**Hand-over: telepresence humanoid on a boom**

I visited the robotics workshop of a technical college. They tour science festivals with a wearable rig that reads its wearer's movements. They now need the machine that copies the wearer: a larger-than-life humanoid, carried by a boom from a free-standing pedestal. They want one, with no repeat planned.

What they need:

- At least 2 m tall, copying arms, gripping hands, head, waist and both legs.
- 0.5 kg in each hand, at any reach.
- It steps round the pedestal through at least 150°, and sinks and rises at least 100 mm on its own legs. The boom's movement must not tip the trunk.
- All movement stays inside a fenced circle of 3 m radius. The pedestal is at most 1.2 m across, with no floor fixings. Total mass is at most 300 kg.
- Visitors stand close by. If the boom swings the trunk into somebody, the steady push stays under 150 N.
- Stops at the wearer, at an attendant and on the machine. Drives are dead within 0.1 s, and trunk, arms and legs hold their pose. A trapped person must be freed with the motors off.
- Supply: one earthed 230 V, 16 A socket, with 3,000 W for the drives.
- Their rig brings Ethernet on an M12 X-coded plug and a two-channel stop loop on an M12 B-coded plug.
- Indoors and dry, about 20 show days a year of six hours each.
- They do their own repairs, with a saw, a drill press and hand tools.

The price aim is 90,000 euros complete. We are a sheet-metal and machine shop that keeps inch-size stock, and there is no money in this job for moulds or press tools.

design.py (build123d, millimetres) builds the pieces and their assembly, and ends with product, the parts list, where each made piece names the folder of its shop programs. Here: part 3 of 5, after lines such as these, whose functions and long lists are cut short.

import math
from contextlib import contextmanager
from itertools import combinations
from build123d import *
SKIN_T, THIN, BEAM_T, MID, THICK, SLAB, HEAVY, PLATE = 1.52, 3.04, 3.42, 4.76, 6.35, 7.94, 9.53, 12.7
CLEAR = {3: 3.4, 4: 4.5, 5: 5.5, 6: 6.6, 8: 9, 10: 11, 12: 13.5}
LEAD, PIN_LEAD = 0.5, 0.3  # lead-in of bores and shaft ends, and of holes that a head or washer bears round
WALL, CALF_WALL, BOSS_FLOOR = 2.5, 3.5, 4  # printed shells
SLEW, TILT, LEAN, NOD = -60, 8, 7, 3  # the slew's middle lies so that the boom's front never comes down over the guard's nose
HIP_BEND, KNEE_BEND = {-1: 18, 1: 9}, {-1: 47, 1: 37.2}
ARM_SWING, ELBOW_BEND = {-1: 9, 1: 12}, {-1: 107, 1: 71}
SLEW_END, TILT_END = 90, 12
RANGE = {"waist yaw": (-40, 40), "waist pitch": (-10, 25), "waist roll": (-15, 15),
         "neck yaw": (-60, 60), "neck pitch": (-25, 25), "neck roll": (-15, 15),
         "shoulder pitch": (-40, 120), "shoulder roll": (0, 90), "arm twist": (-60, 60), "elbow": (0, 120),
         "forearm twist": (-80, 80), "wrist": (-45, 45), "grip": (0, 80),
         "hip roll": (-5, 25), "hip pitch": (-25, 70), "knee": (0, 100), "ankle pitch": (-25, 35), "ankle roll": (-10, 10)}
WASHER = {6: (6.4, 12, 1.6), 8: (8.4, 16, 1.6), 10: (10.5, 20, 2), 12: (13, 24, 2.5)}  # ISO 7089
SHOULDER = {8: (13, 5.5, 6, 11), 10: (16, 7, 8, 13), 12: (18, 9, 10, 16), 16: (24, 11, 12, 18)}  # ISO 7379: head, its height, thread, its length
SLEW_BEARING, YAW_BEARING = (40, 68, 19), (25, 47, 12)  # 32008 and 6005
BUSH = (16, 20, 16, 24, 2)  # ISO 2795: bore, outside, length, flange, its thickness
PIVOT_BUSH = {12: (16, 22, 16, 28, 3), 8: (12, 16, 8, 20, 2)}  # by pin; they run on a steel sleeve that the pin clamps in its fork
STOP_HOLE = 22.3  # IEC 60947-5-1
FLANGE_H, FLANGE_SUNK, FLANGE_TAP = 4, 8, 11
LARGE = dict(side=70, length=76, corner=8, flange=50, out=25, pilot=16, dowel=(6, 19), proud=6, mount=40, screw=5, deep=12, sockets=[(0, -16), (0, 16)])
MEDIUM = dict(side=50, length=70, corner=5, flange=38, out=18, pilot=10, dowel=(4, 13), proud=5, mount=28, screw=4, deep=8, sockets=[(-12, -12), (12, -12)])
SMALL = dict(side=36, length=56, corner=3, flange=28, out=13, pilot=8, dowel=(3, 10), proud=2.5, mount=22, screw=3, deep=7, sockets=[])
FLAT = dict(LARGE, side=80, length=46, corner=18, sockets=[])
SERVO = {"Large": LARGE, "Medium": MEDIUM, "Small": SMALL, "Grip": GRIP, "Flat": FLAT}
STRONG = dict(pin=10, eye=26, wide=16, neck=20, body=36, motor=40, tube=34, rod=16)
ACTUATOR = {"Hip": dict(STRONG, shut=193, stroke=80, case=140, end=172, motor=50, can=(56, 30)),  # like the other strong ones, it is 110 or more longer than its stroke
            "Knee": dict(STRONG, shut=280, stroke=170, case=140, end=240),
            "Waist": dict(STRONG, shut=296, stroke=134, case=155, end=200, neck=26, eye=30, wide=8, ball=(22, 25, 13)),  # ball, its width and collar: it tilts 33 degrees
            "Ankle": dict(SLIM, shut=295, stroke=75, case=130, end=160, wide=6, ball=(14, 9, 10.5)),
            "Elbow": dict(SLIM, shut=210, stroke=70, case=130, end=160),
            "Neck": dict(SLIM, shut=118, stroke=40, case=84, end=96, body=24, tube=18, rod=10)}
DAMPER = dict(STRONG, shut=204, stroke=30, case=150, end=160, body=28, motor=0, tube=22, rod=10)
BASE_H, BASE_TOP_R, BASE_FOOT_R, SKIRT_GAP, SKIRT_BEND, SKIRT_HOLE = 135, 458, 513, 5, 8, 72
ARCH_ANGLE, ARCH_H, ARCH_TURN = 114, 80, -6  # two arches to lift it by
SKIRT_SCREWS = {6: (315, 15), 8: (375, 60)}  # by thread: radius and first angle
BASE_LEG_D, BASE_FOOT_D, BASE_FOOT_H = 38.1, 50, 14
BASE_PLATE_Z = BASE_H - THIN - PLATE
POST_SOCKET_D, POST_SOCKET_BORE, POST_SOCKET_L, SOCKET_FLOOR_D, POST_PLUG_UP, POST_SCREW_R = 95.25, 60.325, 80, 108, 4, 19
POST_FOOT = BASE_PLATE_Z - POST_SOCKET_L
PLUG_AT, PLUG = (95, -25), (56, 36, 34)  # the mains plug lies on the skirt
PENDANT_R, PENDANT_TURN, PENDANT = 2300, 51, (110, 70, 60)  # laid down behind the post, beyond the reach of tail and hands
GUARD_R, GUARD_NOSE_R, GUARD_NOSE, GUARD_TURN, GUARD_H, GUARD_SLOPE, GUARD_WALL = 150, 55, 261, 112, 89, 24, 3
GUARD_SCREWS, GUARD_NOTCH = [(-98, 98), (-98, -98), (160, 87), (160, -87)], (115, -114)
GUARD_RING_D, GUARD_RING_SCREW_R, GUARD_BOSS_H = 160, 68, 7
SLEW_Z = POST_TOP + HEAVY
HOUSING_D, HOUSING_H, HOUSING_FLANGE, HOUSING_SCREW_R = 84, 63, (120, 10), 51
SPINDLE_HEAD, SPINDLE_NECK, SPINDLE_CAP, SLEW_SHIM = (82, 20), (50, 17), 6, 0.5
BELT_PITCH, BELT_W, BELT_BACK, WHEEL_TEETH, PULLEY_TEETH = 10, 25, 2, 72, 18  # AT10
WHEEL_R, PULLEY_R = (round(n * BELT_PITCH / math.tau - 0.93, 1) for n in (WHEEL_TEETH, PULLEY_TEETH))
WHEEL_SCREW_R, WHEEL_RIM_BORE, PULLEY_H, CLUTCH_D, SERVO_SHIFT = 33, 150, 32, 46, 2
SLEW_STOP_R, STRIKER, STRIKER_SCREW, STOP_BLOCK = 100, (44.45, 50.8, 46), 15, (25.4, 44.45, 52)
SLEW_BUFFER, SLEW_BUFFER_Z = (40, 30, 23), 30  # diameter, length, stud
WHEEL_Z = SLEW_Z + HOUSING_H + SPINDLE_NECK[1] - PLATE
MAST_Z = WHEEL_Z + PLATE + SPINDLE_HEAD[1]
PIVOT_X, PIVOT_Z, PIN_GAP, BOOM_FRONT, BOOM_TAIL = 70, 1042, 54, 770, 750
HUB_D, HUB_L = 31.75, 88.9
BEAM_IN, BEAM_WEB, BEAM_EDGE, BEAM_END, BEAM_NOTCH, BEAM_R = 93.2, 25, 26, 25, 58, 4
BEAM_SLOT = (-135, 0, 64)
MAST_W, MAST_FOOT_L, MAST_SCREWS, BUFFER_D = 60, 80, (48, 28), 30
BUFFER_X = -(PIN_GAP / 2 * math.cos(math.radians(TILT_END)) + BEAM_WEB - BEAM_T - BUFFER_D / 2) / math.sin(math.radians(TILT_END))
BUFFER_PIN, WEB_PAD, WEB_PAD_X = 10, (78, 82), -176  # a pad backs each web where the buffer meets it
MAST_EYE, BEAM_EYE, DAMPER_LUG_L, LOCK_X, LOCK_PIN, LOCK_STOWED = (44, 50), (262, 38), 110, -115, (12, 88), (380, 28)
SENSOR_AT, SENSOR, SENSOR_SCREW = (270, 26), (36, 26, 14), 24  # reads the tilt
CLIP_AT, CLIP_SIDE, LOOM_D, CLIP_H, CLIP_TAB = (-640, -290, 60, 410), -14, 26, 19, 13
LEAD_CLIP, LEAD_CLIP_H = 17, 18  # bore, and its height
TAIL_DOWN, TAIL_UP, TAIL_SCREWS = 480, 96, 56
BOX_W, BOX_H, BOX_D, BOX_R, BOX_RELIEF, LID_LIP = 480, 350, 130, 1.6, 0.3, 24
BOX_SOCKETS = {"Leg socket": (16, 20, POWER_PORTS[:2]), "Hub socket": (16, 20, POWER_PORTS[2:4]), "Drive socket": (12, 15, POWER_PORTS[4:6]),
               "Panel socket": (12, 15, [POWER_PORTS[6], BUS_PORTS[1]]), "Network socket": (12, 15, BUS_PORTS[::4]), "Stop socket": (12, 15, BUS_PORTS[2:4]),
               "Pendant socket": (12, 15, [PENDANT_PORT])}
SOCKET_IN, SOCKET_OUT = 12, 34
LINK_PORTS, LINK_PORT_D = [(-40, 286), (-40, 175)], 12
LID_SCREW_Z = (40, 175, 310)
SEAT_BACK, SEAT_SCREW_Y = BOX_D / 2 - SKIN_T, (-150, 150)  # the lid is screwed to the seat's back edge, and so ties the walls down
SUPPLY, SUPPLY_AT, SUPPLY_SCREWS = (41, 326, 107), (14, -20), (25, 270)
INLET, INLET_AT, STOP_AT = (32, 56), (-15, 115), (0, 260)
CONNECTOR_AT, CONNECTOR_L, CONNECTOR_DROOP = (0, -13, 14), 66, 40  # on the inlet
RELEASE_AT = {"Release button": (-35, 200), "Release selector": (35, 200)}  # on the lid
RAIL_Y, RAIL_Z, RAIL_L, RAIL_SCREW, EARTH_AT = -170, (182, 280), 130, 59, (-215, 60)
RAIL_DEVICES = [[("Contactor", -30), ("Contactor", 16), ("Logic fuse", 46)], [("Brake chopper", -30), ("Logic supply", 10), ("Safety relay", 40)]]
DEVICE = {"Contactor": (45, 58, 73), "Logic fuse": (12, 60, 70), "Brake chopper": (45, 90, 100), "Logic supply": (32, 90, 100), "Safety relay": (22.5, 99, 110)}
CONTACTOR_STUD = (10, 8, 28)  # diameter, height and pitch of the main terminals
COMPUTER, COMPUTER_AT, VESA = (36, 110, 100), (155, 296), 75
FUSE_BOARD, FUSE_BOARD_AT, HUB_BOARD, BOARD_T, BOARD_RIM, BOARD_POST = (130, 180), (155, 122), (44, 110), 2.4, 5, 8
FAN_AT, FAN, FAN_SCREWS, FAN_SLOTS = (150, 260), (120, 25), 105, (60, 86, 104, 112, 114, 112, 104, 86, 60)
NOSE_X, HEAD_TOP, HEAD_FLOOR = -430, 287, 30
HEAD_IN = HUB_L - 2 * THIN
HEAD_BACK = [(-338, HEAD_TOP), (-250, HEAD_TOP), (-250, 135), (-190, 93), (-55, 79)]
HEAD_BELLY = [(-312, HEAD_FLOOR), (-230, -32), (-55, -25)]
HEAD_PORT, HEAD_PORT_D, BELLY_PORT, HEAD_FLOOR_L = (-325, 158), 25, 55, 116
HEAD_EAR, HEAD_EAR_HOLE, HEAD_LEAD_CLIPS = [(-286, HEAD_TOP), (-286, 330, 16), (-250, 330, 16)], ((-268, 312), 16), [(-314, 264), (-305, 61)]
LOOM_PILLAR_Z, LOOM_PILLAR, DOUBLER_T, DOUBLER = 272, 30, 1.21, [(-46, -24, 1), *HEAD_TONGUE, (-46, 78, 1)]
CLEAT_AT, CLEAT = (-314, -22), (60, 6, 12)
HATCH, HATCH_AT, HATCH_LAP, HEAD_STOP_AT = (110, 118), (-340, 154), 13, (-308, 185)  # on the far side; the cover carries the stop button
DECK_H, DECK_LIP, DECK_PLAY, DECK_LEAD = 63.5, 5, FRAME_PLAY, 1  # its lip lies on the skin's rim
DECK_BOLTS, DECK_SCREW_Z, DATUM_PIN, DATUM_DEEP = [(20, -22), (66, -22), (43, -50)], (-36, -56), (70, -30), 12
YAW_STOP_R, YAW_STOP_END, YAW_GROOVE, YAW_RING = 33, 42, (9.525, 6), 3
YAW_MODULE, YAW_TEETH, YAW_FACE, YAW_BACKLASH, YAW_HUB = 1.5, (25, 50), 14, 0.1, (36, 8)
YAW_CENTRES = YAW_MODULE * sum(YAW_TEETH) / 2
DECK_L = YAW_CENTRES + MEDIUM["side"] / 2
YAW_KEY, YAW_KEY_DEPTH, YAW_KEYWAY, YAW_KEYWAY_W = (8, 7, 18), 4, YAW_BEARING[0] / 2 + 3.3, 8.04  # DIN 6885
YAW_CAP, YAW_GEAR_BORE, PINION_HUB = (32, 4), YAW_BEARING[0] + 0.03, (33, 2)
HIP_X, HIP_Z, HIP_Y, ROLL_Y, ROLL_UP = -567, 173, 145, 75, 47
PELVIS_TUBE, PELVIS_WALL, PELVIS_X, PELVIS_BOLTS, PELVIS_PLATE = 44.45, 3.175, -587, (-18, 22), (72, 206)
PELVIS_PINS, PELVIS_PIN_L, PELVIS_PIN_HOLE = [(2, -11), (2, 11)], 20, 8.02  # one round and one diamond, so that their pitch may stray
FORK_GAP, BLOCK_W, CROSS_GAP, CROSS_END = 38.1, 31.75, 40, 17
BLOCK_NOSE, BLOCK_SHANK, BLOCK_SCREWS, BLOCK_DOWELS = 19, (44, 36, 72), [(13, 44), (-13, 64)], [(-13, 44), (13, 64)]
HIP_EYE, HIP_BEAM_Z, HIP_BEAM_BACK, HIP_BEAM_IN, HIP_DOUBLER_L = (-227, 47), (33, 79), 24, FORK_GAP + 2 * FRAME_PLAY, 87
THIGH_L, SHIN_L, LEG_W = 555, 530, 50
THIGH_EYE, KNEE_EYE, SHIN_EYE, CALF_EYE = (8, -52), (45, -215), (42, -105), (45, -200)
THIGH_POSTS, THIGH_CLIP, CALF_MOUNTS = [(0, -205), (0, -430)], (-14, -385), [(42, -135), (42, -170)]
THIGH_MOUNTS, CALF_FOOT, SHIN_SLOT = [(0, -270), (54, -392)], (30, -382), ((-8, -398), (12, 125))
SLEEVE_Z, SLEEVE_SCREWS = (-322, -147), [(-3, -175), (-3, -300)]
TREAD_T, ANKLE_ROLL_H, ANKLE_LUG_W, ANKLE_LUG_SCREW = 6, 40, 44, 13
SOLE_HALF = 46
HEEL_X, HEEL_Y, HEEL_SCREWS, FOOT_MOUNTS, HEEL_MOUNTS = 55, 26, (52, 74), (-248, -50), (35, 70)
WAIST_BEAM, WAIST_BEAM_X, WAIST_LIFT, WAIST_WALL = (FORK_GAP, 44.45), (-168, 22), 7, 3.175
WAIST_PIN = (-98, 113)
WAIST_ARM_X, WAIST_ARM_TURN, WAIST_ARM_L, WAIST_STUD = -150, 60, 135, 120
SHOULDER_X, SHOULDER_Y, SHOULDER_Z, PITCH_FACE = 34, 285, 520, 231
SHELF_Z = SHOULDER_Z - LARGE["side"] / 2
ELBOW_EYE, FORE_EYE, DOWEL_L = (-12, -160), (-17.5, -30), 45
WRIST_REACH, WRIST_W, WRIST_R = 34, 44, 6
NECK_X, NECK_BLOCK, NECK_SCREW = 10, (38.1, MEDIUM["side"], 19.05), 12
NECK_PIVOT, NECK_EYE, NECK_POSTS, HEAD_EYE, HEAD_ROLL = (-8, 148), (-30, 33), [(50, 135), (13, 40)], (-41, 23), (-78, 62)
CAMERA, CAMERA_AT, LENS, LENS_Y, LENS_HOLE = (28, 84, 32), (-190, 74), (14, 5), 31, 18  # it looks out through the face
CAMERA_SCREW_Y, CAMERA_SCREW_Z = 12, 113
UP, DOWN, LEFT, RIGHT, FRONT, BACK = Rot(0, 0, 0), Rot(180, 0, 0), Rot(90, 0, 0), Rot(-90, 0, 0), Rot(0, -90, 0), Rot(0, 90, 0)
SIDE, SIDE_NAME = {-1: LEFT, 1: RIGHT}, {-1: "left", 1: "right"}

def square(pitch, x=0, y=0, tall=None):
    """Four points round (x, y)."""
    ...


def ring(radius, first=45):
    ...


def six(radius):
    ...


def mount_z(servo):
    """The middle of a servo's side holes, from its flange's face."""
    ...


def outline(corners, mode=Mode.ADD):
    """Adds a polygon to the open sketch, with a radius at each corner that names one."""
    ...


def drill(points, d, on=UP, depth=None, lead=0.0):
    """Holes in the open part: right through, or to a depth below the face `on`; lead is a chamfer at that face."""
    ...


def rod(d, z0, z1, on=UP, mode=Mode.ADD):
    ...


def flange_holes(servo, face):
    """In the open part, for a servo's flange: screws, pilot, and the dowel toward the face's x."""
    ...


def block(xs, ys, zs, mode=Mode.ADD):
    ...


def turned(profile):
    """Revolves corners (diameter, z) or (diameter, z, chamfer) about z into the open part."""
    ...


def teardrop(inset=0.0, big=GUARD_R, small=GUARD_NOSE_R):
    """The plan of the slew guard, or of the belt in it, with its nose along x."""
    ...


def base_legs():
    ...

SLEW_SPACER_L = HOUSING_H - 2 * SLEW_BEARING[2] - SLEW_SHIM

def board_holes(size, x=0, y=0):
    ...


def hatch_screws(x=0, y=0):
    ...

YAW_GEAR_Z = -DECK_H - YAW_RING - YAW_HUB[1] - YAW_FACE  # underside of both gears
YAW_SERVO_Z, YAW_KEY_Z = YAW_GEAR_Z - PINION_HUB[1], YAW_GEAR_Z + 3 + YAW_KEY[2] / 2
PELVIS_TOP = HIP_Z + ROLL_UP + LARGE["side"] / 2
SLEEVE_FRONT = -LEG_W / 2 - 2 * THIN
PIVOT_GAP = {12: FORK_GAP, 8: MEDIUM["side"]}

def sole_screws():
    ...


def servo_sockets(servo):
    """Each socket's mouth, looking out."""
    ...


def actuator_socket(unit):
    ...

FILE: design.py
def make_actuator_ball(unit):
    """A wide ball has a collar each side."""
    d, wide, collar = unit["ball"]
    with BuildPart() as ball:
        Sphere(d / 2)
        rod(d, -wide / 2, wide / 2, mode=Mode.INTERSECT)
        rod(collar, -wide / 2, wide / 2)
        drill([(0, 0)], unit["pin"])
    return ball.part


def make_levelling_foot():
    with BuildPart() as foot:
        turned([(0, 0), (BASE_FOOT_D, 0, 2), (BASE_FOOT_D, BASE_FOOT_H, 5), (12, BASE_FOOT_H), (12, BASE_FOOT_H + 24, 1), (0, BASE_FOOT_H + 24)])
    return foot.part


def make_slew_buffer():
    d, length, stud = SLEW_BUFFER
    with BuildPart() as buffer:
        turned([(0, -stud), (8, -stud, LEAD), (8, 0), (d, 0), (d, length, 2), (0, length)])
    return buffer.part


def make_lock_pin():
    """Its head stands on z = 0."""
    d, grip = LOCK_PIN
    with BuildPart() as part:
        turned([(0, -grip - 8), (d, -grip - 8, 1), (d, 0), (d + 6, 0), (d + 6, 16), (d + 16, 16, 1), (d + 16, 22, 2), (0, 22)])
    return part.part


def make_tilt_sensor():
    long, wide, high = SENSOR
    with BuildPart() as sensor:
        block((-long / 2, long / 2), (-wide / 2, wide / 2), (0, high))
        block((-SENSOR_SCREW - 5, SENSOR_SCREW + 5), (-wide / 2, wide / 2), (0, 3))
        drill([(way * SENSOR_SCREW, 0) for way in (-1, 1)], CLEAR[4])
    return sensor.part


def make_camera():
    with BuildPart() as camera:
        Box(*CAMERA)
        for side in SIDE:
            rod(LENS[0], 0, CAMERA[0] / 2 + LENS[1], Pos(0, side * LENS_Y, 0) * FRONT)
        drill([(0, way * CAMERA_SCREW_Y) for way in (-1, 1)], 4, Pos(0, 0, CAMERA[2] / 2), 7)
    return camera.part


def make_fan():
    """Its blades are."""
    side, deep = FAN
    with BuildPart() as fan:
        with BuildSketch():
            RectangleRounded(side, side, 6)
            Circle(side / 2 - 2, mode=Mode.SUBTRACT)
            Circle(side / 6)
            with PolarLocations(side / 3 - 1, 7):
                Rectangle(side / 3 + 1, 3)
        extrude(amount=deep)
        drill(square(FAN_SCREWS), CLEAR[4])
    return fan.part


def make_pendant():
    long, wide, high = PENDANT
    with BuildPart() as pendant:
        with BuildSketch():
            RectangleRounded(long, wide, 8)
        extrude(amount=high)
        rod(22, high, high + 8, Pos(long / 4, 0, 0))  # the reset button
        drill([(-long / 4, 0)], STOP_HOLE, Pos(0, 0, high), 30)
    return pendant.part


PULLEY_Z = WHEEL_Z - PLATE - SLEW_Z - FLAT["length"] - FLANGE_H  # where its teeth start, over the servo's flange


def make_clutch_hub():
    """Sits on the slew servo's flange, and grips the pulley between two linings."""
    low, high, lining = PULLEY_Z - 1, PULLEY_Z + 2 * PLATE - 3, 2 * PULLEY_R - 5
    with BuildPart() as hub:
        turned([(0, 0), (2 * PULLEY_R, 0, LEAD), (2 * PULLEY_R, low), (CLUTCH_D, low), (CLUTCH_D, high), (lining, high), (lining, PULLEY_H, LEAD), (0, PULLEY_H)])
        flange_holes(FLAT, UP)
    return hub.part


def make_pulley():
    """Slips on its hub when the boom is pushed or caught."""
    low, high, rim, bore, recess = PULLEY_Z, PULLEY_Z + 2 * PLATE, 2 * PULLEY_R + 6, CLUTCH_D + 0.1, 2 * PULLEY_R - 4.8
    with BuildPart() as pulley:
        turned([(bore, low - 1), (rim, low - 1), (rim, low), (2 * PULLEY_R, low), (2 * PULLEY_R, high), (rim, high), (rim, high + 1),
                (recess, high + 1), (recess, high - 3), (bore, high - 3)])
    return pulley.part


def make_belt():
    """Laid round the wheels before the mast goes on."""
    with BuildPart() as belt:
        for back, mode in ((BELT_BACK, Mode.ADD), (0, Mode.SUBTRACT)):
            extrude(teardrop(big=WHEEL_R + back, small=PULLEY_R + back), BELT_W, dir=(0, 0, 1), mode=mode)
    return belt.part


def make_key():
    wide, high, long = YAW_KEY
    with BuildPart() as key:
        with BuildSketch(Plane.YZ):
            SlotOverall(long, wide, rotation=90)
        extrude(amount=high)
    return key.part


def make_loom_clip():
    """Its screw stands on the origin, and its ring lies along x."""
    with BuildPart() as clip:
        rod(LOOM_D + 6, -6, 6, Pos(-CLIP_TAB, 0, CLIP_H) * BACK)
        block((-CLIP_TAB - 6, -CLIP_TAB + 6), (-6, 6), (0, CLIP_H))
        block((-CLIP_TAB, 6), (-6, 6), (0, 3))
        drill([(0, 0)], LOOM_D + 1, Pos(0, 0, CLIP_H) * BACK)
        drill([(0, 0)], CLEAR[4])
    return clip.part


def make_lead_clip():
    """Its ring lies along x; a screw comes through the wall into its foot."""
    with BuildPart() as clip:
        rod(LEAD_CLIP + 4, -5, 5, Pos(0, 0, LEAD_CLIP_H) * BACK)
        block((-5, 5), (-5, 5), (0, LEAD_CLIP_H))
        drill([(0, 0)], LEAD_CLIP, Pos(0, 0, LEAD_CLIP_H) * BACK)
        drill([(0, 0)], 4, DOWN, 8)
    return clip.part


def make_cleat():
    long, bar, high = CLEAT
    with BuildPart() as cleat:
        turned([(0, -6), (4, -6, LEAD), (4, 0), (2 * bar, 0), (bar - 1, high - bar), (bar - 1, high), (0, high)])
        rod(bar, -long / 2, long / 2, Pos(0, 0, high) * BACK)
    return cleat.part


def make_power_supply():
    with BuildPart() as supply:
        Box(*SUPPLY, align=(Align.CENTER, Align.CENTER, Align.MIN))
        drill(square(SUPPLY_SCREWS[0], tall=SUPPLY_SCREWS[1]), 4, DOWN, 8)
    return supply.part


def make_computer():
    deep, wide, high = COMPUTER
    with BuildPart() as computer:
        Box(wide, high, deep, align=(Align.CENTER, Align.CENTER, Align.MIN))
        drill(square(VESA), 4, DOWN, 8)
    return computer.part


def make_rail():
    """IEC 60715 top-hat rail, 35 x 7.5."""
    with BuildPart() as rail:
        with BuildSketch(Plane.YZ):
            half = [(13.5, 0), (13.5, 6.5), (17.5, 6.5), (17.5, 7.5), (12.5, 7.5), (12.5, 1)]
            outline(half + [(-y, z) for y, z in reversed(half)])
        extrude(amount=RAIL_L / 2, both=True)
        drill([(way * RAIL_SCREW, 0) for way in (-1, 1)], CLEAR[4])
    return rail.part


def make_rail_device(wide, high, deep):
    """Its foot hooks behind both lips of the rail."""
    with BuildPart() as device:
        block((-wide / 2, wide / 2), (-high / 2, high / 2), (4, deep))
        block((-wide, wide), (-17.5, 17.5), (6.5, 7.5), Mode.SUBTRACT)
        block((-wide, wide), (-16.5, 16.5), (0, 7.5), Mode.SUBTRACT)
    return device.part

def make_contactor():
    (d, high, pitch), deep = CONTACTOR_STUD, DEVICE["Contactor"][2]
    with BuildPart() as contactor:
        add(make_rail_device(*DEVICE["Contactor"]))
        for way in (-1, 1):
            rod(d, deep, deep + high, Pos(0, way * pitch / 2, 0))
    return contactor.part


def make_panel_part(thread, behind, head, proud):
    """A round part that a nut holds in a panel whose face is z = 0."""
    with BuildPart() as part:
        turned([(0, -behind), (thread, -behind, LEAD), (thread, 0), (thread + 6, 0), (thread + 6, 3), (thread + 1, 3), (thread + 1, proud / 2), (head, proud / 2), (head, proud, 2), (0, proud)])
    return part.part


def make_box_socket(kind):
    """With its plug in."""
    d, plug_d, _ = BOX_SOCKETS[kind]
    return make_panel_part(d, SOCKET_IN, plug_d, SOCKET_OUT)


CONNECTOR_TAIL = Pos(*CONNECTOR_AT) * Rot(0, 0, -CONNECTOR_DROOP) * BACK


def make_mains_connector():
    """IEC 60320 C19, angled."""
    with BuildPart() as connector:
        block((-14, 14), (-24, -2), (-14, 26))
        chamfer(connector.edges().group_by(Axis.Z)[-1], 3)
        with Locations(CONNECTOR_TAIL):
            Cone(10, 6, CONNECTOR_L, align=(Align.CENTER, Align.CENTER, Align.MIN))
    return connector.part


def make_inlet():
    """IEC 60320 C20 inlet with switch and breaker; its barbs spring out behind the wall."""
    (wide, high), barb = INLET, 0.5
    with BuildPart() as inlet:
        block((-wide / 2 - 2, wide / 2 + 2), (-high / 2 - 2, high / 2 + 2), (0, 3))
        block((0.1 - wide / 2, wide / 2 - 0.1), (0.1 - high / 2, high / 2 - 0.1), (-26, 0))
        block((-5, 5), (-high / 2 - barb, high / 2 + barb), (-SKIN_T - 2, -SKIN_T - 0.05))
        block((-14, 14), (-24, -2), (-14, 3), Mode.SUBTRACT)
        block((-9, 9), (8, 20), (3, 6))
    return inlet.part


def make_cable_bushing(hole, wall, bore=0):
    """Snaps into a wall whose outer face is z = 0; without a bore it is a blanking plug."""
    with BuildPart() as bushing:
        turned([(0, -wall - 4), (hole - 0.2, -wall - 4, LEAD), (hole - 0.2, 0), (hole + 4, 0), (hole + 4, 2, 1), (0, 2)])
        block((-2, 2), (-hole / 2 - 0.4, hole / 2 + 0.4), (-wall - 2, -wall - 0.05))
        drill([(0, 0)], bore or hole - 3, Pos(0, 0, 2 if bore else 0), wall + 6)
    return bushing.part


def make_mains_plug():
    """Lies on its flat; CEE 7/7 pins point along x."""
    long, wide, high = PLUG
    with BuildPart() as plug:
        rod(wide, -long / 2, long / 2, Pos(0, 0, high - wide / 2) * BACK)
        split(bisect_by=Plane.XY)
        for way in (-1, 1):
            rod(4.8, long / 2, long / 2 + 19, Pos(0, way * 9.5, high - wide / 2) * BACK)
    return plug.part


def make_earth_lug():
    with BuildPart() as lug:
        rod(8.5, 0, 0.8)
        block((-2, 2), (-14, 0), (0, 0.8))
        block((-2, 2), (-16, -8), (0, 4))
        drill([(0, 0)], 4.3)
    return lug.part


def make_pillar(d, across, length):
    with BuildPart() as pillar:
        with BuildSketch():
            RegularPolygon(across / 2, 6, major_radius=False)
        extrude(amount=length)
        rod(d, -d - 2, 0)
        drill([(0, 0)], d, Pos(0, 0, length), 2 * d)
    return pillar.part


# ======== Putting it together: each call places copies, and records their body and their step

PLACES, BODIES, STEPS = {}, {"pedestal": []}, [[]]
JOINS, JOINTS, LOOPS, DRIVES, COUPLES, STOPS, TOOLS, CABLES = ([] for _ in range(8))
PLUGS = {}  # by drive: its body, and the places of its sockets
X, Y, Z = Vector(1, 0, 0), Vector(0, 1, 0), Vector(0, 0, 1)


def point(frame, *local):
    return [round(v, 3) for v in (frame * Pos(*local)).position]


def toward(frame, way):
    return [round(v, 5) for v in ((frame * Pos(way)).position - frame.position).normalized()]


def place(piece, where, body):
    PLACES.setdefault(piece, []).append(where)
    copy = f"{piece}-{len(PLACES[piece])}"
    BODIES.setdefault(body, []).append(copy)
    return copy


def step(copies, frame, way, travel=60):
    STEPS[-1].append({"put": copies, "from": toward(frame, way), "travel": travel})


def put(piece, frame, local, body, way=Z, travel=60):
    """One copy at `local` in the frame, brought in from the frame's direction `way`."""
    copy = place(piece, frame * local, body)
    step([copy], frame, way, travel)
    return copy


def reach_in(piece, where, body, *moves):
    """One copy, brought into the boom head through its open top; the moves lead out again."""
    STEPS[-1].append({"put": [place(piece, where, body)], "path": [list(move) for move in moves]})


@contextmanager
def group(name, frame, way, travel=80):
    """What is put inside is built on the bench, and then brought in as one."""
    STEPS.append([])
    yield
    steps = STEPS.pop()
    STEPS[-1].append({"group": name, "steps": steps})
    step(["@" + name], frame, way, travel)


def join(kind, copy, *others):
    JOINS.extend([copy, other, kind] for other in others)


def fit(piece, face, points, body, travel):
    copies = [place(piece, face * Pos(*p), body) for p in points]
    step(copies, face, Z, travel)
    return copies


def screws(d, length, face, points, body, kind="Screw", sunk=0):
    """Screws whose heads bear on the face, which may be sunk in a boss. In tapped holes they are set with threadlocker."""
    return fit(f"{kind} M{d}x{length}", face, points, body, length + sunk + 2)


def flank(frame, side, half):
    """The face that looks to that side, `half` from the frame's middle."""
    return frame * Pos(0, side * half, 0) * SIDE[side]


def side_screws(d, length, frame, side, half, points, body, sunk=0):
    screws(d, length, flank(frame, side, half), [(x, -side * z) for x, z in points], body, sunk=sunk)


def shell_screws(d, length, frame, side, seat, points, body):
    side_screws(d, length, frame, side, seat + BOSS_FLOOR, points, body, 70)


def side_plate(piece, frame, side, gap, t, body):
    return put(piece, frame, Pos(0, side * gap / 2 + (side > 0) * t, 0) * LEFT, body, side * Y)


def hinge(name, on, moves, frame, axis, posed=None, **more):
    """A hinge at the frame's origin; posed is its angle from the upright stance, if it is an axis with a range."""
    if posed is not None:
        more["range"] = [end - posed for end in RANGE[name.removeprefix("left ").removeprefix("right ")]]
    JOINTS.append({"name": name, "type": "hinge", "on": on, "moves": moves, "at": point(frame, 0, 0, 0), "axis": toward(frame, axis), **more})


def drive(joint, by, rated, peak, speed, **more):
    """A linear actuator is rated at its shortest lever, and its speed holds at the longest. All but the grips have a spring brake."""
    DRIVES.append({"joint": joint, "by": by, "rated": rated, "peak": peak, "speed": speed, "brake": True, **more})


SERVO_RATING = {"Large": (35, 70, 90), "Medium": (12.5, 25, 120), "Small": (4, 8, 120), "Grip": (1.5, 3, 120)}


def servo(size, joint, face, body, output, frame, way, dowel, direct=True):
    """A servo whose flange is the face; dowel is a frame of the output, and the way that the dowel stands off the axis in it."""
    flange = Plane(face.position, x_dir=(dowel[0] * Pos(dowel[1])).position - dowel[0].position, z_dir=(face * Pos(Z)).position - face.position).location
    parts = [place(f"{size} servo case", face, body), place(f"{size} servo flange", flange, output)]
    step(parts, frame, way)
    PLUGS[joint] = (body, [face * socket for socket in servo_sockets(SERVO[size])])
    if direct:
        drive(joint, parts, *SERVO_RATING[size], brake=size != "Grip")
    return parts


def on_flange(size, face, t, length, body):
    screws(SERVO[size]["screw"], length, face * Pos(0, 0, t), square(SERVO[size]["out"]), body)


def spacers(frame, bore, spans, body, way, travel=45):
    """Spacers along the frame's y, each between two values."""
    for a, b in spans:
        put(f"Spacer {bore}x{round(abs(b - a), 2):g}", frame, Pos(0, min(a, b), 0) * RIGHT, body, way, travel)


def pin(frame, d, half, body, side=-1):
    """A shoulder screw along the frame's y, with its head on that side; a washer spans the shoulder's hole under the lock nut."""
    length, nut = 5 * round(2 * half / 5), SHOULDER[d][2]
    copy, = fit(f"Pin {d}x{length}", flank(frame, side, half), [(0, 0)], body, length + 20)
    seat = flank(frame, -side, max(half, length - half))
    fit(f"Washer M{nut}", seat, [(0, 0)], body, 22)
    fit(f"Lock nut M{nut}", seat * Pos(0, 0, WASHER[nut][2]), [(0, 0)], body, 20)
    return copy


def seated(outer, inner, face, deep, holder, body, shaft_body):
    """A bearing pressed into the holder's face; gives its inner ring."""
    rings = [place(outer, face * Pos(0, 0, -deep), body), place(inner, face * Pos(0, 0, -deep), shaft_body)]
    step(rings, face, Z, deep + 8)
    join("press", rings[0], holder)
    return rings[1]


def bearing(face, holder, body, pin_body):
    """A palm's flanged bearing, pressed in until its flange lies on the face."""
    return seated("F688 outer ring", "F688 inner ring", face, 0, holder, body, pin_body)


def pivot_bushes(frame, holders, body, pin_body, d=12, half=BLOCK_W / 2):
    """A pair of flanged bushes along the frame's y, and the sleeve that runs in them."""
    _, _, length, _, flange = PIVOT_BUSH[d]
    for side, holder in zip(SIDE, (holders[0], holders[-1])):
        join("press", fit(f"Pivot bush {d}", flank(frame, side, half + flange - length), [(0, 0)], body, length + 2)[0], holder)
    put(f"Pivot sleeve {d}", frame, LEFT, pin_body, -Y, PIVOT_GAP[d] + 2)


def pivot(frame, body, side=-1, lug=THICK):
    """Closes a fork of the leg's size over its sleeve."""
    pin(frame, 12, FORK_GAP / 2 + lug, body, side)


def dowel(d, length, frame, body, side, *holders):
    """Pressed in along the frame's y from that side, until it lies about the frame's middle."""
    join("press", put(f"Dowel {d}x{length}", frame, Pos(0, length / 2, 0) * LEFT, body, side * Y, length + 2), *holders)


def actuator(kind, name, rear, rear_body, front, front_body, motor, frame, way, travel=90, gaps=(FORK_GAP, FORK_GAP)):
    """A linear actuator or the damper between two eyes, whose pins lie along their frames' y.
    motor is the side of its motor and plug; plain eyes get their bushes on the bench, for forks of these gaps."""
    unit, piece = (ACTUATOR[kind], f"{kind} actuator") if kind in ACTUATOR else (DAMPER, f"{kind} damper")
    along, length = (front.position - rear.position).normalized(), (front.position - rear.position).length
    case_body, rod_body, places, eyes = f"{name} case", f"{name} rod", [], ((rear, rear_body), (front, front_body))
    for eye in (rear, front):
        across = Vector(toward(eye, Y)).cross(along).normalized()
        places.append(Plane(eye.position, x_dir=across * math.copysign(1, across.dot(Vector(toward(frame, motor)))), z_dir=along).location)
    parts = [place(f"{piece} case", places[0], case_body), place(f"{piece} rod", places[1], rod_body)]
    ends = [{"at": point(eye, 0, 0, 0), "axis": toward(eye, Y)} for eye in (rear, front)]
    balls = [place(f"{piece} ball", eye * LEFT, body) for eye, body in eyes if "ball" in unit]
    if balls:
        step(parts + balls, frame, way, travel)
    else:
        with group(name, frame, way, travel):
            step(parts, frame, way)
            for (eye, body), gap in zip(eyes, gaps):
                for side in SIDE:
                    put(f"Eye bush {unit['pin']}x{gap:g}", eye, SIDE[side], body, side * Y, 14)
    JOINTS.append({"name": f"{name} eye", "type": "ball" if balls else "hinge", "on": rear_body, "moves": case_body, **ends[0]})
    JOINTS.append({"name": f"{name} stroke", "type": "slide", "on": case_body, "moves": rod_body, "at": ends[0]["at"], "axis": list(along),
                   "range": [round(unit["shut"] + run - length, 2) for run in (0, unit["stroke"])]})
    LOOPS.append({"between": [rod_body, front_body], **ends[1], **({"type": "ball"} if balls else {})})
    PLUGS[name] = (case_body, [places[0] * Pos(actuator_socket(unit)) * BACK])
    return parts


def loom_clip(face, body, way=Z):
    put("Loom clip", face, UP, body, way)
    screws(4, 8, face * Pos(0, 0, 3), [(0, 0)], body)


def lead_clip(face, wall, body):
    """On the face of a wall that is so thick; its screw comes from behind."""
    put("Lead clip", face, UP, body)
    screws(4, 12, face * Pos(0, 0, -wall) * DOWN, [(0, 0)], body)


def at(frame, xz, y=0):
    return frame * Pos(xz[0], y, xz[1])


WORLD = Location()
GUARD = Pos(0, 0, SLEW_Z) * Rot(0, 0, GUARD_TURN)
MAST = Pos(PIVOT_X, 0, PIVOT_Z)
BEAM = MAST * Rot(0, -TILT, 0)
HEAD, TAIL = (BEAM * Pos(x, 0, 0) * Rot(0, TILT, 0) for x in (-BOOM_FRONT, BOOM_TAIL))
BOX = TAIL * Pos(0, 0, TAIL_UP)
INLET_FACE = flank(at(BOX, INLET_AT), -1, BOX_W / 2)
YAW = HEAD * Pos(NOSE_X, 0, HEAD_TOP)
WAIST = at(YAW, WAIST_PIN) * Rot(0, -LEAN, 0)
TORSO = WAIST * Pos(0, 0, CROSS_GAP)
NECK = TORSO * Pos(NECK_X, 0, SHELF_Z + THIN + WRIST_REACH - mount_z(SMALL))
SKULL = at(NECK, NECK_PIVOT) * Rot(0, -NOD, 0)
FRAMES = {"pedestal": WORLD, "mast": MAST, "upper beam": Pos(0, 0, PIN_GAP) * BEAM, "boom head": HEAD, "tail": BOX,
          "waist": YAW, "torso": TORSO, "neck": NECK, "cradle": SKULL, "head": SKULL}


def build_pedestal():
    body, foot = "pedestal", GUARD * Pos(0, 0, POST_FOOT - SLEW_Z)
    with group("base", WORLD, Z):
        plate, socket = put("Base plate", WORLD, Pos(0, 0, BASE_PLATE_Z), body), put("Post socket", foot, UP, body, -Z)
        join("weld", socket, plate, put("Socket floor", foot, Pos(0, 0, -PLATE), body, -Z))  # MIG, as all welds here
        step([place("Base leg", Pos(*p, BASE_FOOT_H), body) for p in base_legs()], WORLD, -Z)
        screws(8, 30, Pos(0, 0, BASE_PLATE_Z + PLATE), base_legs(), body, "Sunk screw")
        step([place("Levelling foot", Pos(*p), body) for p in base_legs()], WORLD, -Z, 32)
        skirt = put("Skirt", WORLD, Pos(0, 0, BASE_H) * Rot(0, 0, ARCH_TURN) * DOWN, body, Z, 140)
        for d, spots in SKIRT_SCREWS.items():
            screws(d, 16, Pos(0, 0, BASE_H), ring(*spots), body)
        with group("post", WORLD, Z, 110):
            post, deck = put("Post", WORLD, Pos(0, 0, POST_FOOT), body), put("Slew plate", GUARD, Pos(0, 0, -HEAVY), body)
            join("weld", post, deck, put("Post plug", foot, Pos(0, 0, POST_PLUG_UP), body, -Z))
            seats = [GUARD * Pos(STRIKER[1] / 2 + SLEW_BUFFER[1], way * SLEW_STOP_R, 0) for way in (1, -1)]
            join("weld", deck, *(put("Stop block", seat, UP, body) for seat in seats))
        screws(8, 30, foot * Pos(0, 0, -PLATE) * DOWN, ring(POST_SCREW_R), body, "Cap screw")
    buffers = [put("Slew buffer", seat, Pos(0, 0, SLEW_BUFFER_Z) * FRONT, body, -X, 26) for seat in seats]
    under = GUARD * Pos(0, 0, -HEAVY) * DOWN
    with group("slew cartridge", WORLD, Z):
        housing, wide = put("Slew housing", GUARD, UP, body), SLEW_BEARING[2]
        low = seated("Slew cup", "Slew cone", GUARD * DOWN, wide, housing, body, "mast")
        put("Slew spacer", GUARD, Pos(0, 0, wide), "mast")
        put("Slew shims", GUARD, Pos(0, 0, wide + SLEW_SPACER_L), "mast")
        high = seated("Slew cup", "Slew cone", GUARD * Pos(0, 0, HOUSING_H), wide, housing, body, "mast")
        with group("spindle", WORLD, Z, 90):
            join("press", put("Slew spindle", WORLD, Pos(0, 0, SLEW_Z + HOUSING_H), "mast"), low, high)
            with group("wheel", WORLD, -Z, 90):
                wheel = put("Slew wheel", WORLD, Pos(0, 0, WHEEL_Z), "mast")
                join("weld", wheel, put("Wheel rim", WORLD, Pos(0, 0, WHEEL_Z - PLATE), "mast", -Z))
            screws(6, 25, Pos(0, 0, WHEEL_Z) * DOWN, six(WHEEL_SCREW_R), "mast")
            hanging = GUARD * Rot(0, 0, SLEW) * Pos(-SLEW_STOP_R, 0, WHEEL_Z - PLATE - SLEW_Z)
            striker = put("Slew striker", hanging, UP, "mast", -Z)
            screws(8, 40, hanging * Pos(0, 0, 2 * PLATE), [(0, way * STRIKER_SCREW) for way in (-1, 1)], "mast")
        put("Slew cap", GUARD, DOWN, "mast", -Z)
        screws(12, 25, GUARD * Pos(0, 0, -SPINDLE_CAP) * DOWN, [(0, 0)], "mast", "Cap screw")
    for spot in ring(HOUSING_SCREW_R):
        screws(8, 20, under, [spot], body)
    flange = GUARD * Pos(GUARD_NOSE, 0, FLAT["length"] + FLANGE_H) * Rot(0, 0, 90)
    parts = servo("Flat", "slew", flange, body, "slew pulley", WORLD, Z, (flange, X), direct=False)
    fit("Wide washer M5", under, square(FLAT["mount"], GUARD_NOSE), body, 10)
    screws(5, 20, under * Pos(0, 0, 2), square(FLAT["mount"], GUARD_NOSE), body)
    pulley = place("Slew pulley", flange, "slew pulley")
    step([place("Clutch hub", flange, "slew pulley"), pulley], WORLD, Z)
    on_flange("Flat", flange, PULLEY_H, 40, "slew pulley")
    belt = place("Slew belt", GUARD * Pos(0, 0, WHEEL_Z - SLEW_Z - BELT_W / 2), body)
    STEPS[-1].append({"put": [belt], "in_place": "wound"})
    for piece, way in (("Slew guard", -X), ("Slew guard nose", X)):
        put(piece, GUARD, UP, body, way, 340)
    fit("Tapping screw 22", under, [(x, -y) for x, y in GUARD_SCREWS], body, 24)
    put("Guard ring", GUARD, Pos(0, 0, GUARD_H), body)
    fit("Ring screw", GUARD * Pos(0, 0, GUARD_H + THIN), six(GUARD_RING_SCREW_R), body, 12)
    join("rests", put("Mains plug", WORLD, Pos(*PLUG_AT, BASE_H), body), skirt)
    pendant = Rot(0, 0, PENDANT_TURN) * Pos(PENDANT_R, 0, 0)
    step([place("Pendant case", pendant, body), place("Pendant button", pendant * Pos(-PENDANT[0] / 4, 0, PENDANT[2]), body)], WORLD, Z)
    hinge("slew", body, "mast", GUARD, Z, range=[-SLEW_END - SLEW, SLEW_END - SLEW])
    hinge("slew pulley", body, "slew pulley", flange, Z)
    COUPLES.append({"follows": "slew pulley", "drive": "slew", "between": [pulley, wheel], "belt": belt})
    # The servo's 25 N m through the 4:1 belt. The clutch slips at 28 of its 50 N m peak, which keeps the belt's pull to 980 N,
    # and stops the boom's 139 kg m2 from full speed in 0.4 s. The feet step sideways with the slew. The tilt sensor's turn rate
    # tells of a slip; the slew is then zeroed again on a buffer.
    drive("slew", parts, 100, 112, 20)
    STOPS.extend({"joint": "slew", "at": way * SLEW_END - SLEW, "between": [striker, buffer]} for way, buffer in zip((-1, 1), buffers))


def bushes(frame, holders, body):
    for z, holder in zip((0, PIN_GAP), holders):
        for side in SIDE:
            join("press", fit("Boom bush", flank(frame * Pos(0, 0, z), side, HUB_L / 2 + BUSH[4] - BUSH[2]), [(0, 0)], body, 18)[0], holder)


def hubs(frame, cheeks, body):
    both = [put("Pivot hub", frame, Pos(0, HUB_L / 2, z) * LEFT, body, -Y, 95) for z in (0, PIN_GAP)]
    for hub in both:
        join("weld", hub, *cheeks)
    return both


def build_boom():
    upper, half, gap = FRAMES["upper beam"], BEAM_IN / 2 + BEAM_T, MAST_W - 2 * THICK
    with group("mast and lower beam", WORLD, Z):
        lower = put("Lower beam", BEAM, Pos(0, 0, -BEAM_WEB), "lower beam")
        lugs = [put("Damper lug", BEAM, Pos(0, side * gap / 2 + (side > 0) * THICK, 0) * LEFT, "lower beam") for side in SIDE]
        lugs += [put("Lock lug", BEAM, Pos(LOCK_X, side * BEAM_SLOT[2] / 2 + (side > 0) * MID, 0) * LEFT, "lower beam") for side in SIDE]
        join("weld", lower, *lugs, put("Web pad", BEAM, Pos(WEB_PAD_X, 0, -BEAM_WEB - MID), "lower beam", -Z))
        with group("mast", BEAM, Vector(0.14, 0, 1), 130):
            foot = put("Mast foot", WORLD, Pos(0, 0, MAST_Z), "mast")
            cheeks = [side_plate("Mast cheek", MAST, side, gap, THICK, "mast") for side in SIDE]
            join("weld", foot, *cheeks)
            bushes(MAST, hubs(MAST, cheeks, "mast"), "mast")
            roller = at(MAST, (BUFFER_X, PIN_GAP / 2))
            buffer = put("Tilt buffer", roller, Pos(0, gap / 2, 0) * LEFT, "mast")
            pin(roller, BUFFER_PIN, MAST_W / 2, "mast")
        pin(BEAM, BUSH[0], half, "lower beam")
    screws(8, 20, Pos(0, 0, MAST_Z + HEAVY), square(MAST_SCREWS[0], tall=MAST_SCREWS[1]), "mast", "Cap screw")
    rear, front = at(MAST, MAST_EYE), at(BEAM, BEAM_EYE)
    actuator("Tilt", "tilt damper", rear, "mast", front, "lower beam", Z, BEAM, Z, gaps=(gap, gap))
    pin(rear, DAMPER["pin"], MAST_W / 2, "mast")
    pin(front, DAMPER["pin"], MAST_W / 2, "lower beam")
    with group("upper beam", upper, Z, 60):
        top = put("Upper beam", upper, Pos(0, 0, BEAM_WEB) * DOWN, "upper beam")
        join("weld", top, put("Web pad", upper, Pos(WEB_PAD_X, 0, BEAM_WEB), "upper beam"))
    pin(upper, BUSH[0], half, "upper beam")
    for x in CLIP_AT:
        loom_clip(upper * Pos(x, CLIP_SIDE, BEAM_WEB), "upper beam")
    put("Tilt sensor", upper, Pos(*SENSOR_AT, BEAM_WEB), "upper beam")
    screws(4, 8, upper * Pos(*SENSOR_AT, BEAM_WEB + 3), [(way * SENSOR_SCREW, 0) for way in (-1, 1)], "upper beam")
    with group("tail", BEAM, X):  # the lock pin holds the tilt until the figure is on; it is drawn stowed
        upright = put("Tail upright", TAIL, UP, "tail")
        bushes(TAIL, [upright] * 2, "tail")
    join("rests", put("Lock pin", upper, Pos(*LOCK_STOWED, BEAM_WEB), "upper beam", Z, 95), top)
    with group("boom head", BEAM, -X):
        build_boom_head()
    for frame in (TAIL, HEAD):
        pin(frame, BUSH[0], half, "lower beam")
        pin(frame * Pos(0, 0, PIN_GAP), BUSH[0], half, "upper beam")
    tucked = {f"{name} {joint}": angle for name in SIDE_NAME.values() for joint, angle in (("hip pitch", 20), ("knee", 30))}
    # The tail balances all but 12 kg, which stand on the feet: the legs raise and lower the boom, and the damper lets it sink at 15 degrees a second at most.
    hinge("tilt", "mast", "lower beam", MAST, Y, range=[TILT - TILT_END, TILT + TILT_END], holds_by="load", after=tucked)
    hinge("upper beam", "mast", "upper beam", upper, Y)
    for frame, body in ((HEAD, "boom head"), (TAIL, "tail")):
        hinge(f"{body} pin", "lower beam", body, frame, Y)
        LOOPS.append({"between": [body, "upper beam"], "at": point(frame, 0, 0, PIN_GAP), "axis": list(Y)})
    STOPS.extend({"joint": "tilt", "at": TILT + way * TILT_END, "between": [buffer, beam]} for way, beam in ((-1, top), (1, lower)))


def build_boom_head():
    body = "boom head"
    skin = put("Head skin", HEAD, Plane((NOSE_X, -HUB_L / 2, 0), x_dir=-X, z_dir=Y).location, body)
    slope = Vector(*HEAD_BELLY[1]) - Vector(*HEAD_BELLY[0])
    lean = Rot(0, -math.degrees(math.atan2(slope.Y, slope.X)), 0)
    floor, belly = put("Head floor", HEAD, Pos(NOSE_X, 0, HEAD_FLOOR), body, -Z), put("Head belly", at(HEAD, HEAD_BELLY[0]), lean, body, -Z)
    join("weld", skin, floor, belly, put("Head back", at(HEAD, HEAD_BACK[0]), DOWN, body, X + Z))
    join("weld", skin, *(side_plate("Tongue doubler", HEAD, side, HUB_L, DOUBLER_T, body) for side in SIDE))
    bushes(HEAD, hubs(HEAD, [skin], body), body)
    for wall, face in ((skin, flank(at(HEAD, HEAD_PORT), -1, HUB_L / 2)), (belly, at(HEAD, HEAD_BELLY[0]) * lean * Pos(BELLY_PORT, 0, 0) * DOWN)):
        join("snap", put("Cable bushing", face, UP, body, Z, 12), wall)
    for x, z in HEAD_LEAD_CLIPS:
        reach_in("Lead clip", flank(at(HEAD, (x, z)), 1, -HEAD_IN / 2), body, Y * 20, X * (NOSE_X + 40 - x), Z * (HEAD_TOP + 30 - z))
    side_screws(4, 10, HEAD, -1, HUB_L / 2, HEAD_LEAD_CLIPS, body)
    pillar = at(HEAD, (HEAD_BACK[1][0], LOOM_PILLAR_Z)) * BACK
    put("Loom pillar", pillar, UP, body)
    loom_clip(pillar * Pos(0, 0, LOOM_PILLAR), body)


def board(piece, face, size, body, posts):
    """A board on its posts over the face."""
    put(piece, face, Pos(0, 0, posts), body)
    screws(3, 6, face * Pos(0, 0, posts + BOARD_T), board_holes(size), body)


def earth_stud(wall, body):
    """Through a wall whose outer face is z = 0; the paint is masked under the washer."""
    put("Earth stud", wall, DOWN, body, -Z, 14)
    for piece, z in (("Lock washer", 0), ("Earth lug", 0.5), ("Nut M4", 1.3)):
        put(piece, wall, Pos(0, 0, SKIN_T + z), body, Z, 14)


def build_box():
    body, front = "tail", BOX * Pos(-BOX_D / 2, 0, 0) * Plane.YZ.location
    inside, outside = front * Pos(0, 0, SKIN_T), front * Rot(0, 180, 0)
    mirrored = lambda points: [(-y, z) for y, z in points]
    with group("box", BOX, Z):
        box = put("Control box", front, Pos(0, BOX_H / 2, 0), body)
        for y, z in board_holes(FUSE_BOARD, *FUSE_BOARD_AT):
            join("press", put("Board standoff", front, Pos(y, z), body, -Z, 12), box)
        board("Fuse board", front * Pos(*FUSE_BOARD_AT), FUSE_BOARD, body, BOARD_POST)
        for kind, (d, _, ports) in BOX_SOCKETS.items():
            fit(kind, outside, mirrored(ports), body, 16)
            fit(f"Thin nut M{d}", inside, ports, body, 16)
        put("Computer", inside, Pos(*COMPUTER_AT), body)
        screws(4, 8, outside, mirrored(square(VESA, *COMPUTER_AT)), body)
        for z, devices in zip(RAIL_Z, RAIL_DEVICES):
            rail, rail_screws = put("Rail", inside, Pos(RAIL_Y, z), body), [(RAIL_Y + way * RAIL_SCREW, z) for way in (-1, 1)]
            screws(4, 8, outside, mirrored(rail_screws), body)
            fit("Nut M4", inside * Pos(0, 0, 1), rail_screws, body, 10)
            for device, y in devices:
                join("snap", put(device, inside, Pos(RAIL_Y + y, z), body), rail)
        earth_stud(front * Pos(*EARTH_AT), body)
        for spot in LINK_PORTS:
            join("snap", put("Link bushing", at(BOX, spot, -BOX_W / 2), LEFT, body, -Y, 12), box)
        inlet = [place(piece, INLET_FACE, body) for piece in ("Mains inlet", "Mains connector")]
        step(inlet, INLET_FACE, Z, 30)
        join("snap", inlet[0], box)
        put("Box seat", BOX, Pos(0, 0, SKIN_T), body, X, 130)
    screws(8, 30, BOX * Pos(0, 0, SKIN_T + PLATE), square(TAIL_SCREWS), body, "Sunk screw")
    put("Power supply", BOX, Pos(*SUPPLY_AT, SKIN_T + PLATE), body, X, 110)
    screws(4, 20, BOX * DOWN, [(x, -y) for x, y in square(SUPPLY_SCREWS[0], *SUPPLY_AT, SUPPLY_SCREWS[1])], body)
    with group("lid", BOX, X):
        lid = BOX * Plane((BOX_D / 2, 0, 0), x_dir=-Y, z_dir=-X).location
        put("Box lid", lid, Pos(0, BOX_H / 2, 0), body)
        for piece, (y, z) in {"Stop button": STOP_AT, **RELEASE_AT}.items():
            put(piece, lid, Pos(-y, z) * DOWN, body, -Z, 40)
            put("Button nut", lid, Pos(-y, z, SKIN_T), body, Z, 40)
        earth_stud(lid * Pos(*mirrored([EARTH_AT])[0]), body)
        fan = lid * Pos(*mirrored([FAN_AT])[0])
        put("Fan", fan, Pos(0, 0, SKIN_T), body)
        screws(4, 35, fan * DOWN, square(FAN_SCREWS), body)
        fit("Nut M4", fan * Pos(0, 0, SKIN_T + FAN[1]), square(FAN_SCREWS), body, 12)
    for side in SIDE:
        fit("Tapping screw 9.5", flank(BOX, side, BOX_W / 2), [(BOX_D / 2 - LID_LIP / 2 - 2, -side * z) for z in LID_SCREW_Z], body, 12)
    screws(4, 10, lid * DOWN, [(-y, -SKIN_T - PLATE / 2) for y in SEAT_SCREW_Y], body)


def build_pelvis():
    body, floor, bolts = "boom head", HEAD * Pos(NOSE_X, 0, HEAD_FLOOR), [(x, 0) for x in PELVIS_BOLTS]
    for (piece, z), spot in zip(((f"Dowel 8x{PELVIS_PIN_L}", PLATE - PELVIS_PIN_L), ("Diamond pin", 0)), PELVIS_PINS):
        join("press", put(piece, floor, Pos(*spot, z), body, -Z, 22), "Head floor-1")
    with group("pelvis", HEAD, -Z, 20):
        arm = put("Pelvis arm", HEAD, Pos(NOSE_X, 0, HEAD_FLOOR - PELVIS_TUBE / 2), body)
        join("weld", put("Pelvis column", HEAD, Pos(PELVIS_X, 0, HEAD_FLOOR), body), arm, put("Pelvis plate", HEAD, Pos(PELVIS_X, 0, PELVIS_TOP), body))
        for x in PELVIS_BOLTS:  # steel; they take each screw's 27 kN off the tube
            put(f"Spacer 10x{PELVIS_TUBE - 2 * PELVIS_WALL:g}", HEAD, Pos(NOSE_X + x, 0, HEAD_FLOOR - PELVIS_TUBE + PELVIS_WALL), body, X, 70)
        for side, name in SIDE_NAME.items():
            servo("Large", f"{name} hip roll", hip_flange(side), body, f"{name} hip", HEAD, side * Y, (HEAD, side * Y))
            screws(5, 20, HEAD * Pos(PELVIS_X, side * ROLL_Y, PELVIS_TOP + HEAVY), square(LARGE["mount"]), body)
    under = floor * Pos(0, 0, -PELVIS_TUBE) * DOWN
    fit("Washer M10", under, bolts, body, 10)
    screws(10, 60, under * Pos(0, 0, WASHER[10][2]), bolts, body, "Cap screw")


def hang_leg(side):
    with group(f"{SIDE_NAME[side]} leg", HEAD, -X, 420):
        build_leg(side)
    on_flange("Large", hip_flange(side), HEAVY, 20, f"{SIDE_NAME[side]} hip")


def hip_flange(side):
    return HEAD * Pos(PELVIS_X + mount_z(LARGE), side * ROLL_Y, HIP_Z + ROLL_UP) * FRONT

def build_leg(side):
    name, half = SIDE_NAME[side], FORK_GAP / 2 + THICK
    hip, thigh, shin, ankle, foot = (f"{name} {link}" for link in ("hip", "thigh", "shin", "ankle", "foot"))
    HIP = HEAD * Pos(HIP_X, side * HIP_Y, HIP_Z)
    THIGH = HIP * Rot(0, HIP_BEND[side], 0)
    KNEE = THIGH * Pos(0, 0, -THIGH_L)
    SHIN = KNEE * Rot(0, -KNEE_BEND[side], 0)
    ANKLE = SHIN * Pos(0, 0, -SHIN_L) * Rot(0, KNEE_BEND[side] - HIP_BEND[side], 0)
    ROLL = ANKLE * Pos(0, 0, -CROSS_GAP) * Rot(0, 0, 90)
    FOOT = ANKLE * Pos(0, 0, -CROSS_GAP - ANKLE_ROLL_H - THICK - TREAD_T)
    FRAMES.update({hip: HIP, thigh: THIGH, shin: SHIN, foot: FOOT})
    flange = hip_flange(side)
    with group(hip, HIP, Z):
        beam = put("Hip beam", HIP, Pos(0, 0, HIP_BEAM_Z[1]) * DOWN, hip)
        join("weld", put("Hip lug", flange, Plane((0, 0, HEAVY * (side > 0)), x_dir=side * Y, z_dir=-side * Z).location, hip, -side * Y), beam)
        join("weld", put("Hip rib", HIP, Pos(PELVIS_X + mount_z(LARGE) - HIP_X - (HEAVY + THICK) / 2, 0, 0) * Plane.YZ.location, hip, -Z), beam)
        join("weld", beam, *(side_plate("Hip doubler", HIP, s, HIP_BEAM_IN + 2 * THIN, THIN, hip) for s in SIDE))
        hip_block = put("Pivot block", HIP, LEFT, hip, -Z)
        for spot in BLOCK_DOWELS:
            dowel(8, DOWEL_L, at(HIP, spot), hip, side, hip_block)
        for s in SIDE:
            side_screws(6, 16, HIP, s, HIP_BEAM_IN / 2 + THIN, BLOCK_SCREWS, hip)
        pivot_bushes(HIP, [hip_block], hip, thigh)
    with group(thigh, THIGH, -Z):
        side_plate("Thigh plate", THIGH, -side, FORK_GAP, THICK, thigh)
        lead_clip(flank(at(THIGH, THIGH_CLIP), -side, half) * Rot(0, 0, 90), THICK, thigh)
        fit("Leg post", flank(THIGH, side, -FORK_GAP / 2), [(x, -side * z) for x, z in THIGH_POSTS], thigh, 20)
        knee_block = put("Pivot block", KNEE, LEFT, thigh, side * Y)
        side_plate("Thigh plate", THIGH, side, FORK_GAP, THICK, thigh)
        for spot in BLOCK_DOWELS:
            dowel(8, 50, at(KNEE, spot), thigh, side, knee_block)
        for s in SIDE:
            side_screws(6, 16, THIGH, s, half, THIGH_POSTS + [(x, z - THIGH_L) for x, z in BLOCK_SCREWS], thigh)
        pivot_bushes(KNEE, [knee_block], thigh, shin)
    pivot(HIP, thigh, side)
    with group(shin, SHIN, -Z):
        put("Shin sleeve", SHIN, Pos(SLEEVE_FRONT, 0, sum(SLEEVE_Z) / 2) * BACK, shin)
        for s in SIDE:
            put("Shin plate", SHIN, Pos(0, s * FORK_GAP / 2 + (s > 0) * THICK, 0) * LEFT, shin, X)
            side_screws(6, 10, SHIN, s, half + THIN, SLEEVE_SCREWS, shin)
    pivot(KNEE, shin, side)
    with group(foot, ANKLE, -Z, 50):
        sole = put("Sole", FOOT, Pos(0, 0, TREAD_T), foot)
        for s in SIDE:
            side_plate("Ankle lug", ROLL, s, FORK_GAP, HEAVY, foot)
        screws(5, 16, FOOT * Pos(0, 0, TREAD_T) * DOWN, sole_screws()[:4], foot, "Sunk screw")
        with group(ankle, ANKLE, Z):
            cross = put("Cross block", ANKLE, DOWN, ankle)
            pivot_bushes(ANKLE, [cross], ankle, shin)
            pivot_bushes(ROLL, [cross], ankle, foot)
        pivot(ROLL, foot, -1, HEAVY)
        put("Heel post", FOOT, Pos(0, HEAVY / 2, TREAD_T + THICK) * LEFT, foot, X)
        screws(5, 16, FOOT * Pos(0, 0, TREAD_T) * DOWN, sole_screws()[4:], foot, "Sunk screw")
        join("glue", put("Tread", FOOT, UP, foot, -Z), sole)
    pivot(ANKLE, shin, side)
    hinge(f"{name} hip roll", "boom head", hip, flange, -side * Z, 0)
    hinge(f"{name} hip pitch", hip, thigh, HIP, Y, HIP_BEND[side])
    hinge(f"{name} knee", thigh, shin, KNEE, -Y, KNEE_BEND[side])
    hinge(f"{name} ankle pitch", shin, ankle, ANKLE, Y, KNEE_BEND[side] - HIP_BEND[side])
    hinge(f"{name} ankle roll", ankle, foot, ROLL, Y, 0)

    rear, front = at(HIP, HIP_EYE), at(THIGH, THIGH_EYE)
    drive(f"{name} hip pitch", actuator("Hip", f"{name} hip actuator", rear, hip, front, thigh, -Z, HIP, Vector(-1, 0, -0.35), 260), 60, 90, 60)
    pin(rear, STRONG["pin"], HIP_BEAM_IN / 2 + 2 * THIN, hip, side)
    pin(front, STRONG["pin"], half, thigh, side)
    rear, front = at(THIGH, KNEE_EYE), at(SHIN, SHIN_EYE)
    drive(f"{name} knee", actuator("Knee", f"{name} knee actuator", rear, thigh, front, shin, -X, THIGH, X), 40, 60, 60)
    pin(rear, STRONG["pin"], half, thigh, side)
    pin(front, STRONG["pin"], half, shin, side)
    ball, calf, heel = ACTUATOR["Ankle"]["ball"][1], at(SHIN, CALF_EYE), ANKLE * Pos(HEEL_X, 0, 0)
    pair = [actuator("Ankle", f"{name} ankle actuator {k + 1}", calf * Pos(0, s * (FORK_GAP - ball) / 2, 0), shin, heel * Pos(0, s * HEEL_Y, 0), foot, X, SHIN, X)
            for k, s in enumerate(SIDE)]
    drive(f"{name} ankle pitch", pair[0], 30, 45, 60, **{"with": f"{name} ankle roll"})
    drive(f"{name} ankle roll", pair[1], 20, 30, 60, **{"with": f"{name} ankle pitch"})
    spacers(calf, 8, [(ball - FORK_GAP / 2, FORK_GAP / 2 - ball)], shin, X)
    pin(calf, 8, half, shin, side)
    spacers(heel, 8, [(s * HEAVY / 2, s * (HEEL_Y - ball / 2)) for s in SIDE], foot, X)
    pin(heel, 8, HEEL_Y + ball / 2, foot, side)

    for s in SIDE:
        put(f"{name.title()} {'outer' if s == side else 'inner'} thigh shell", THIGH, UP, thigh, s * Y, 100)
        shell_screws(5, 10, THIGH, s, half, THIGH_MOUNTS, thigh)
        fit("Board pillar", flank(at(SHIN, CALF_FOOT), s, half), [(0, 0)], shin, 10)
    put("Calf shell", SHIN, UP, shin, X)
    put("Foot shell", FOOT, UP, foot, -X + Z * 0.3)
    put("Heel shell", FOOT, UP, foot, X, 110)
    for s in SIDE:
        shell_screws(5, 10, SHIN, s, half, CALF_MOUNTS, shin)
        shell_screws(3, 8, SHIN, s, half + BOARD_POST, [CALF_FOOT], shin)
        shell_screws(3, 10, FOOT, s, SOLE_HALF, [(x, TREAD_T + THICK / 2) for x in FOOT_MOUNTS + HEEL_MOUNTS], foot)


def waist_arm(side):
    return YAW * Pos(WAIST_ARM_X, side * FORK_GAP / 2, WAIST_LIFT + 17.5) * Rot(0, 0, side * (180 - WAIST_ARM_TURN)) * (UP if side > 0 else DOWN)


def build_waist():
    body, wide = "boom head", YAW_BEARING[2]
    with group("yaw cartridge", YAW, Z, 190):
        deck = put("Yaw deck", YAW, UP, body)
        join("press", put("Dowel 6x40", YAW, Pos(*DATUM_PIN, -DATUM_DEEP), body, Z, 16), deck)
        low = seated("Yaw outer ring", "Yaw inner ring", YAW * Pos(0, 0, -DECK_H) * DOWN, wide, deck, body, "waist")
        put(f"Spacer 25x{DECK_H - 2 * wide:g}", YAW, Pos(0, 0, wide - DECK_H), "waist")  # the end screw clamps through this, not through the balls
        high = seated("Yaw outer ring", "Yaw inner ring", YAW, wide, deck, body, "waist")
        with group("waist", YAW, Z, 100):
            beam = put("Waist beam", YAW, Pos(0, 0, WAIST_LIFT + WAIST_BEAM[1] / 2), "waist")
            shaft = put("Yaw shaft", YAW, UP, "waist", -Z)
            join("weld", beam, shaft, *(put("Waist arm", waist_arm(side), UP, "waist", X) for side in SIDE),
                 *(side_plate("Waist cheek", YAW, side, FORK_GAP, THICK, "waist") for side in SIDE))
            join("press", put("Dowel 8x60", YAW, Pos(-YAW_STOP_R, 0, 1 - YAW_GROOVE[1]), "waist", -Z, 62), beam)  # the stop pin
        join("press", shaft, low, high)
        put(f"Spacer 25x{YAW_RING}", YAW, Pos(0, 0, -DECK_H - YAW_RING), "waist", -Z)
        put("Yaw key", YAW, Pos(YAW_BEARING[0] / 2 - YAW_KEY_DEPTH, 0, YAW_KEY_Z), "waist", X, 10)
        gear = put("Yaw gear", YAW, Pos(0, 0, YAW_GEAR_Z), "waist", -Z)
        put("Yaw cap", YAW, Pos(0, 0, YAW_GEAR_Z) * DOWN, "waist", -Z)
        screws(8, 16, YAW * Pos(0, 0, YAW_GEAR_Z - YAW_CAP[1]) * DOWN, [(0, 0)], "waist")
        flange, back = YAW * Pos(YAW_CENTRES, 0, YAW_SERVO_Z), YAW * Pos(DECK_L, 0, 0) * Plane.YZ.location
        with group("yaw drive", YAW, X, 40):
            parts = servo("Medium", "waist yaw", flange, body, "yaw pinion", YAW, Z, (YAW, X), direct=False)
            pinion = put("Yaw pinion", YAW, Pos(YAW_CENTRES, 0, YAW_GEAR_Z), "yaw pinion")
            on_flange("Medium", flange, YAW_GEAR_Z - YAW_SERVO_Z + YAW_FACE, 25, "yaw pinion")
            put("Yaw servo plate", back, UP, body)
            screws(4, 12, back * Pos(0, 0, THICK), square(MEDIUM["mount"], 0, YAW_SERVO_Z + mount_z(MEDIUM)), body)
        screws(6, 16, back * Pos(0, 0, THICK), [(way * MEDIUM["mount"] / 2, z) for z in DECK_SCREW_Z for way in (-1, 1)], body)
    for side in SIDE:
        fit("Deck screw", flank(YAW, side, HUB_L / 2), [(x, -side * z) for x, z in DECK_BOLTS], body, 22)
    put("Cleat", HEAD, Pos(*CLEAT_AT, HEAD_TOP), body, Z, 10)
    with group("hatch", HEAD, Y, 50):
        side_plate("Hatch cover", HEAD, 1, HUB_L, SKIN_T, body)
        stop = flank(at(HEAD, HEAD_STOP_AT), 1, HUB_L / 2)
        put("Stop button", stop, Pos(0, 0, SKIN_T), body, Z, 40)
        put("Button nut", stop, DOWN, body, -Z, 40)
    side_screws(4, 6, HEAD, 1, HUB_L / 2 + SKIN_T, hatch_screws(*HATCH_AT), body)
    hinge("waist yaw", body, "waist", YAW, Z, 0)
    hinge("yaw pinion", body, "yaw pinion", flange, Z)
    COUPLES.append({"follows": "yaw pinion", "drive": "waist yaw", "ratio": -YAW_TEETH[1] / YAW_TEETH[0], "between": [pinion, gear]})
    drive("waist yaw", parts, 24, 48, 60)


def arm_frame(side):
    return TORSO * Pos(SHOULDER_X, side * SHOULDER_Y, SHOULDER_Z) * Rot(0, ARM_SWING[side], 0)
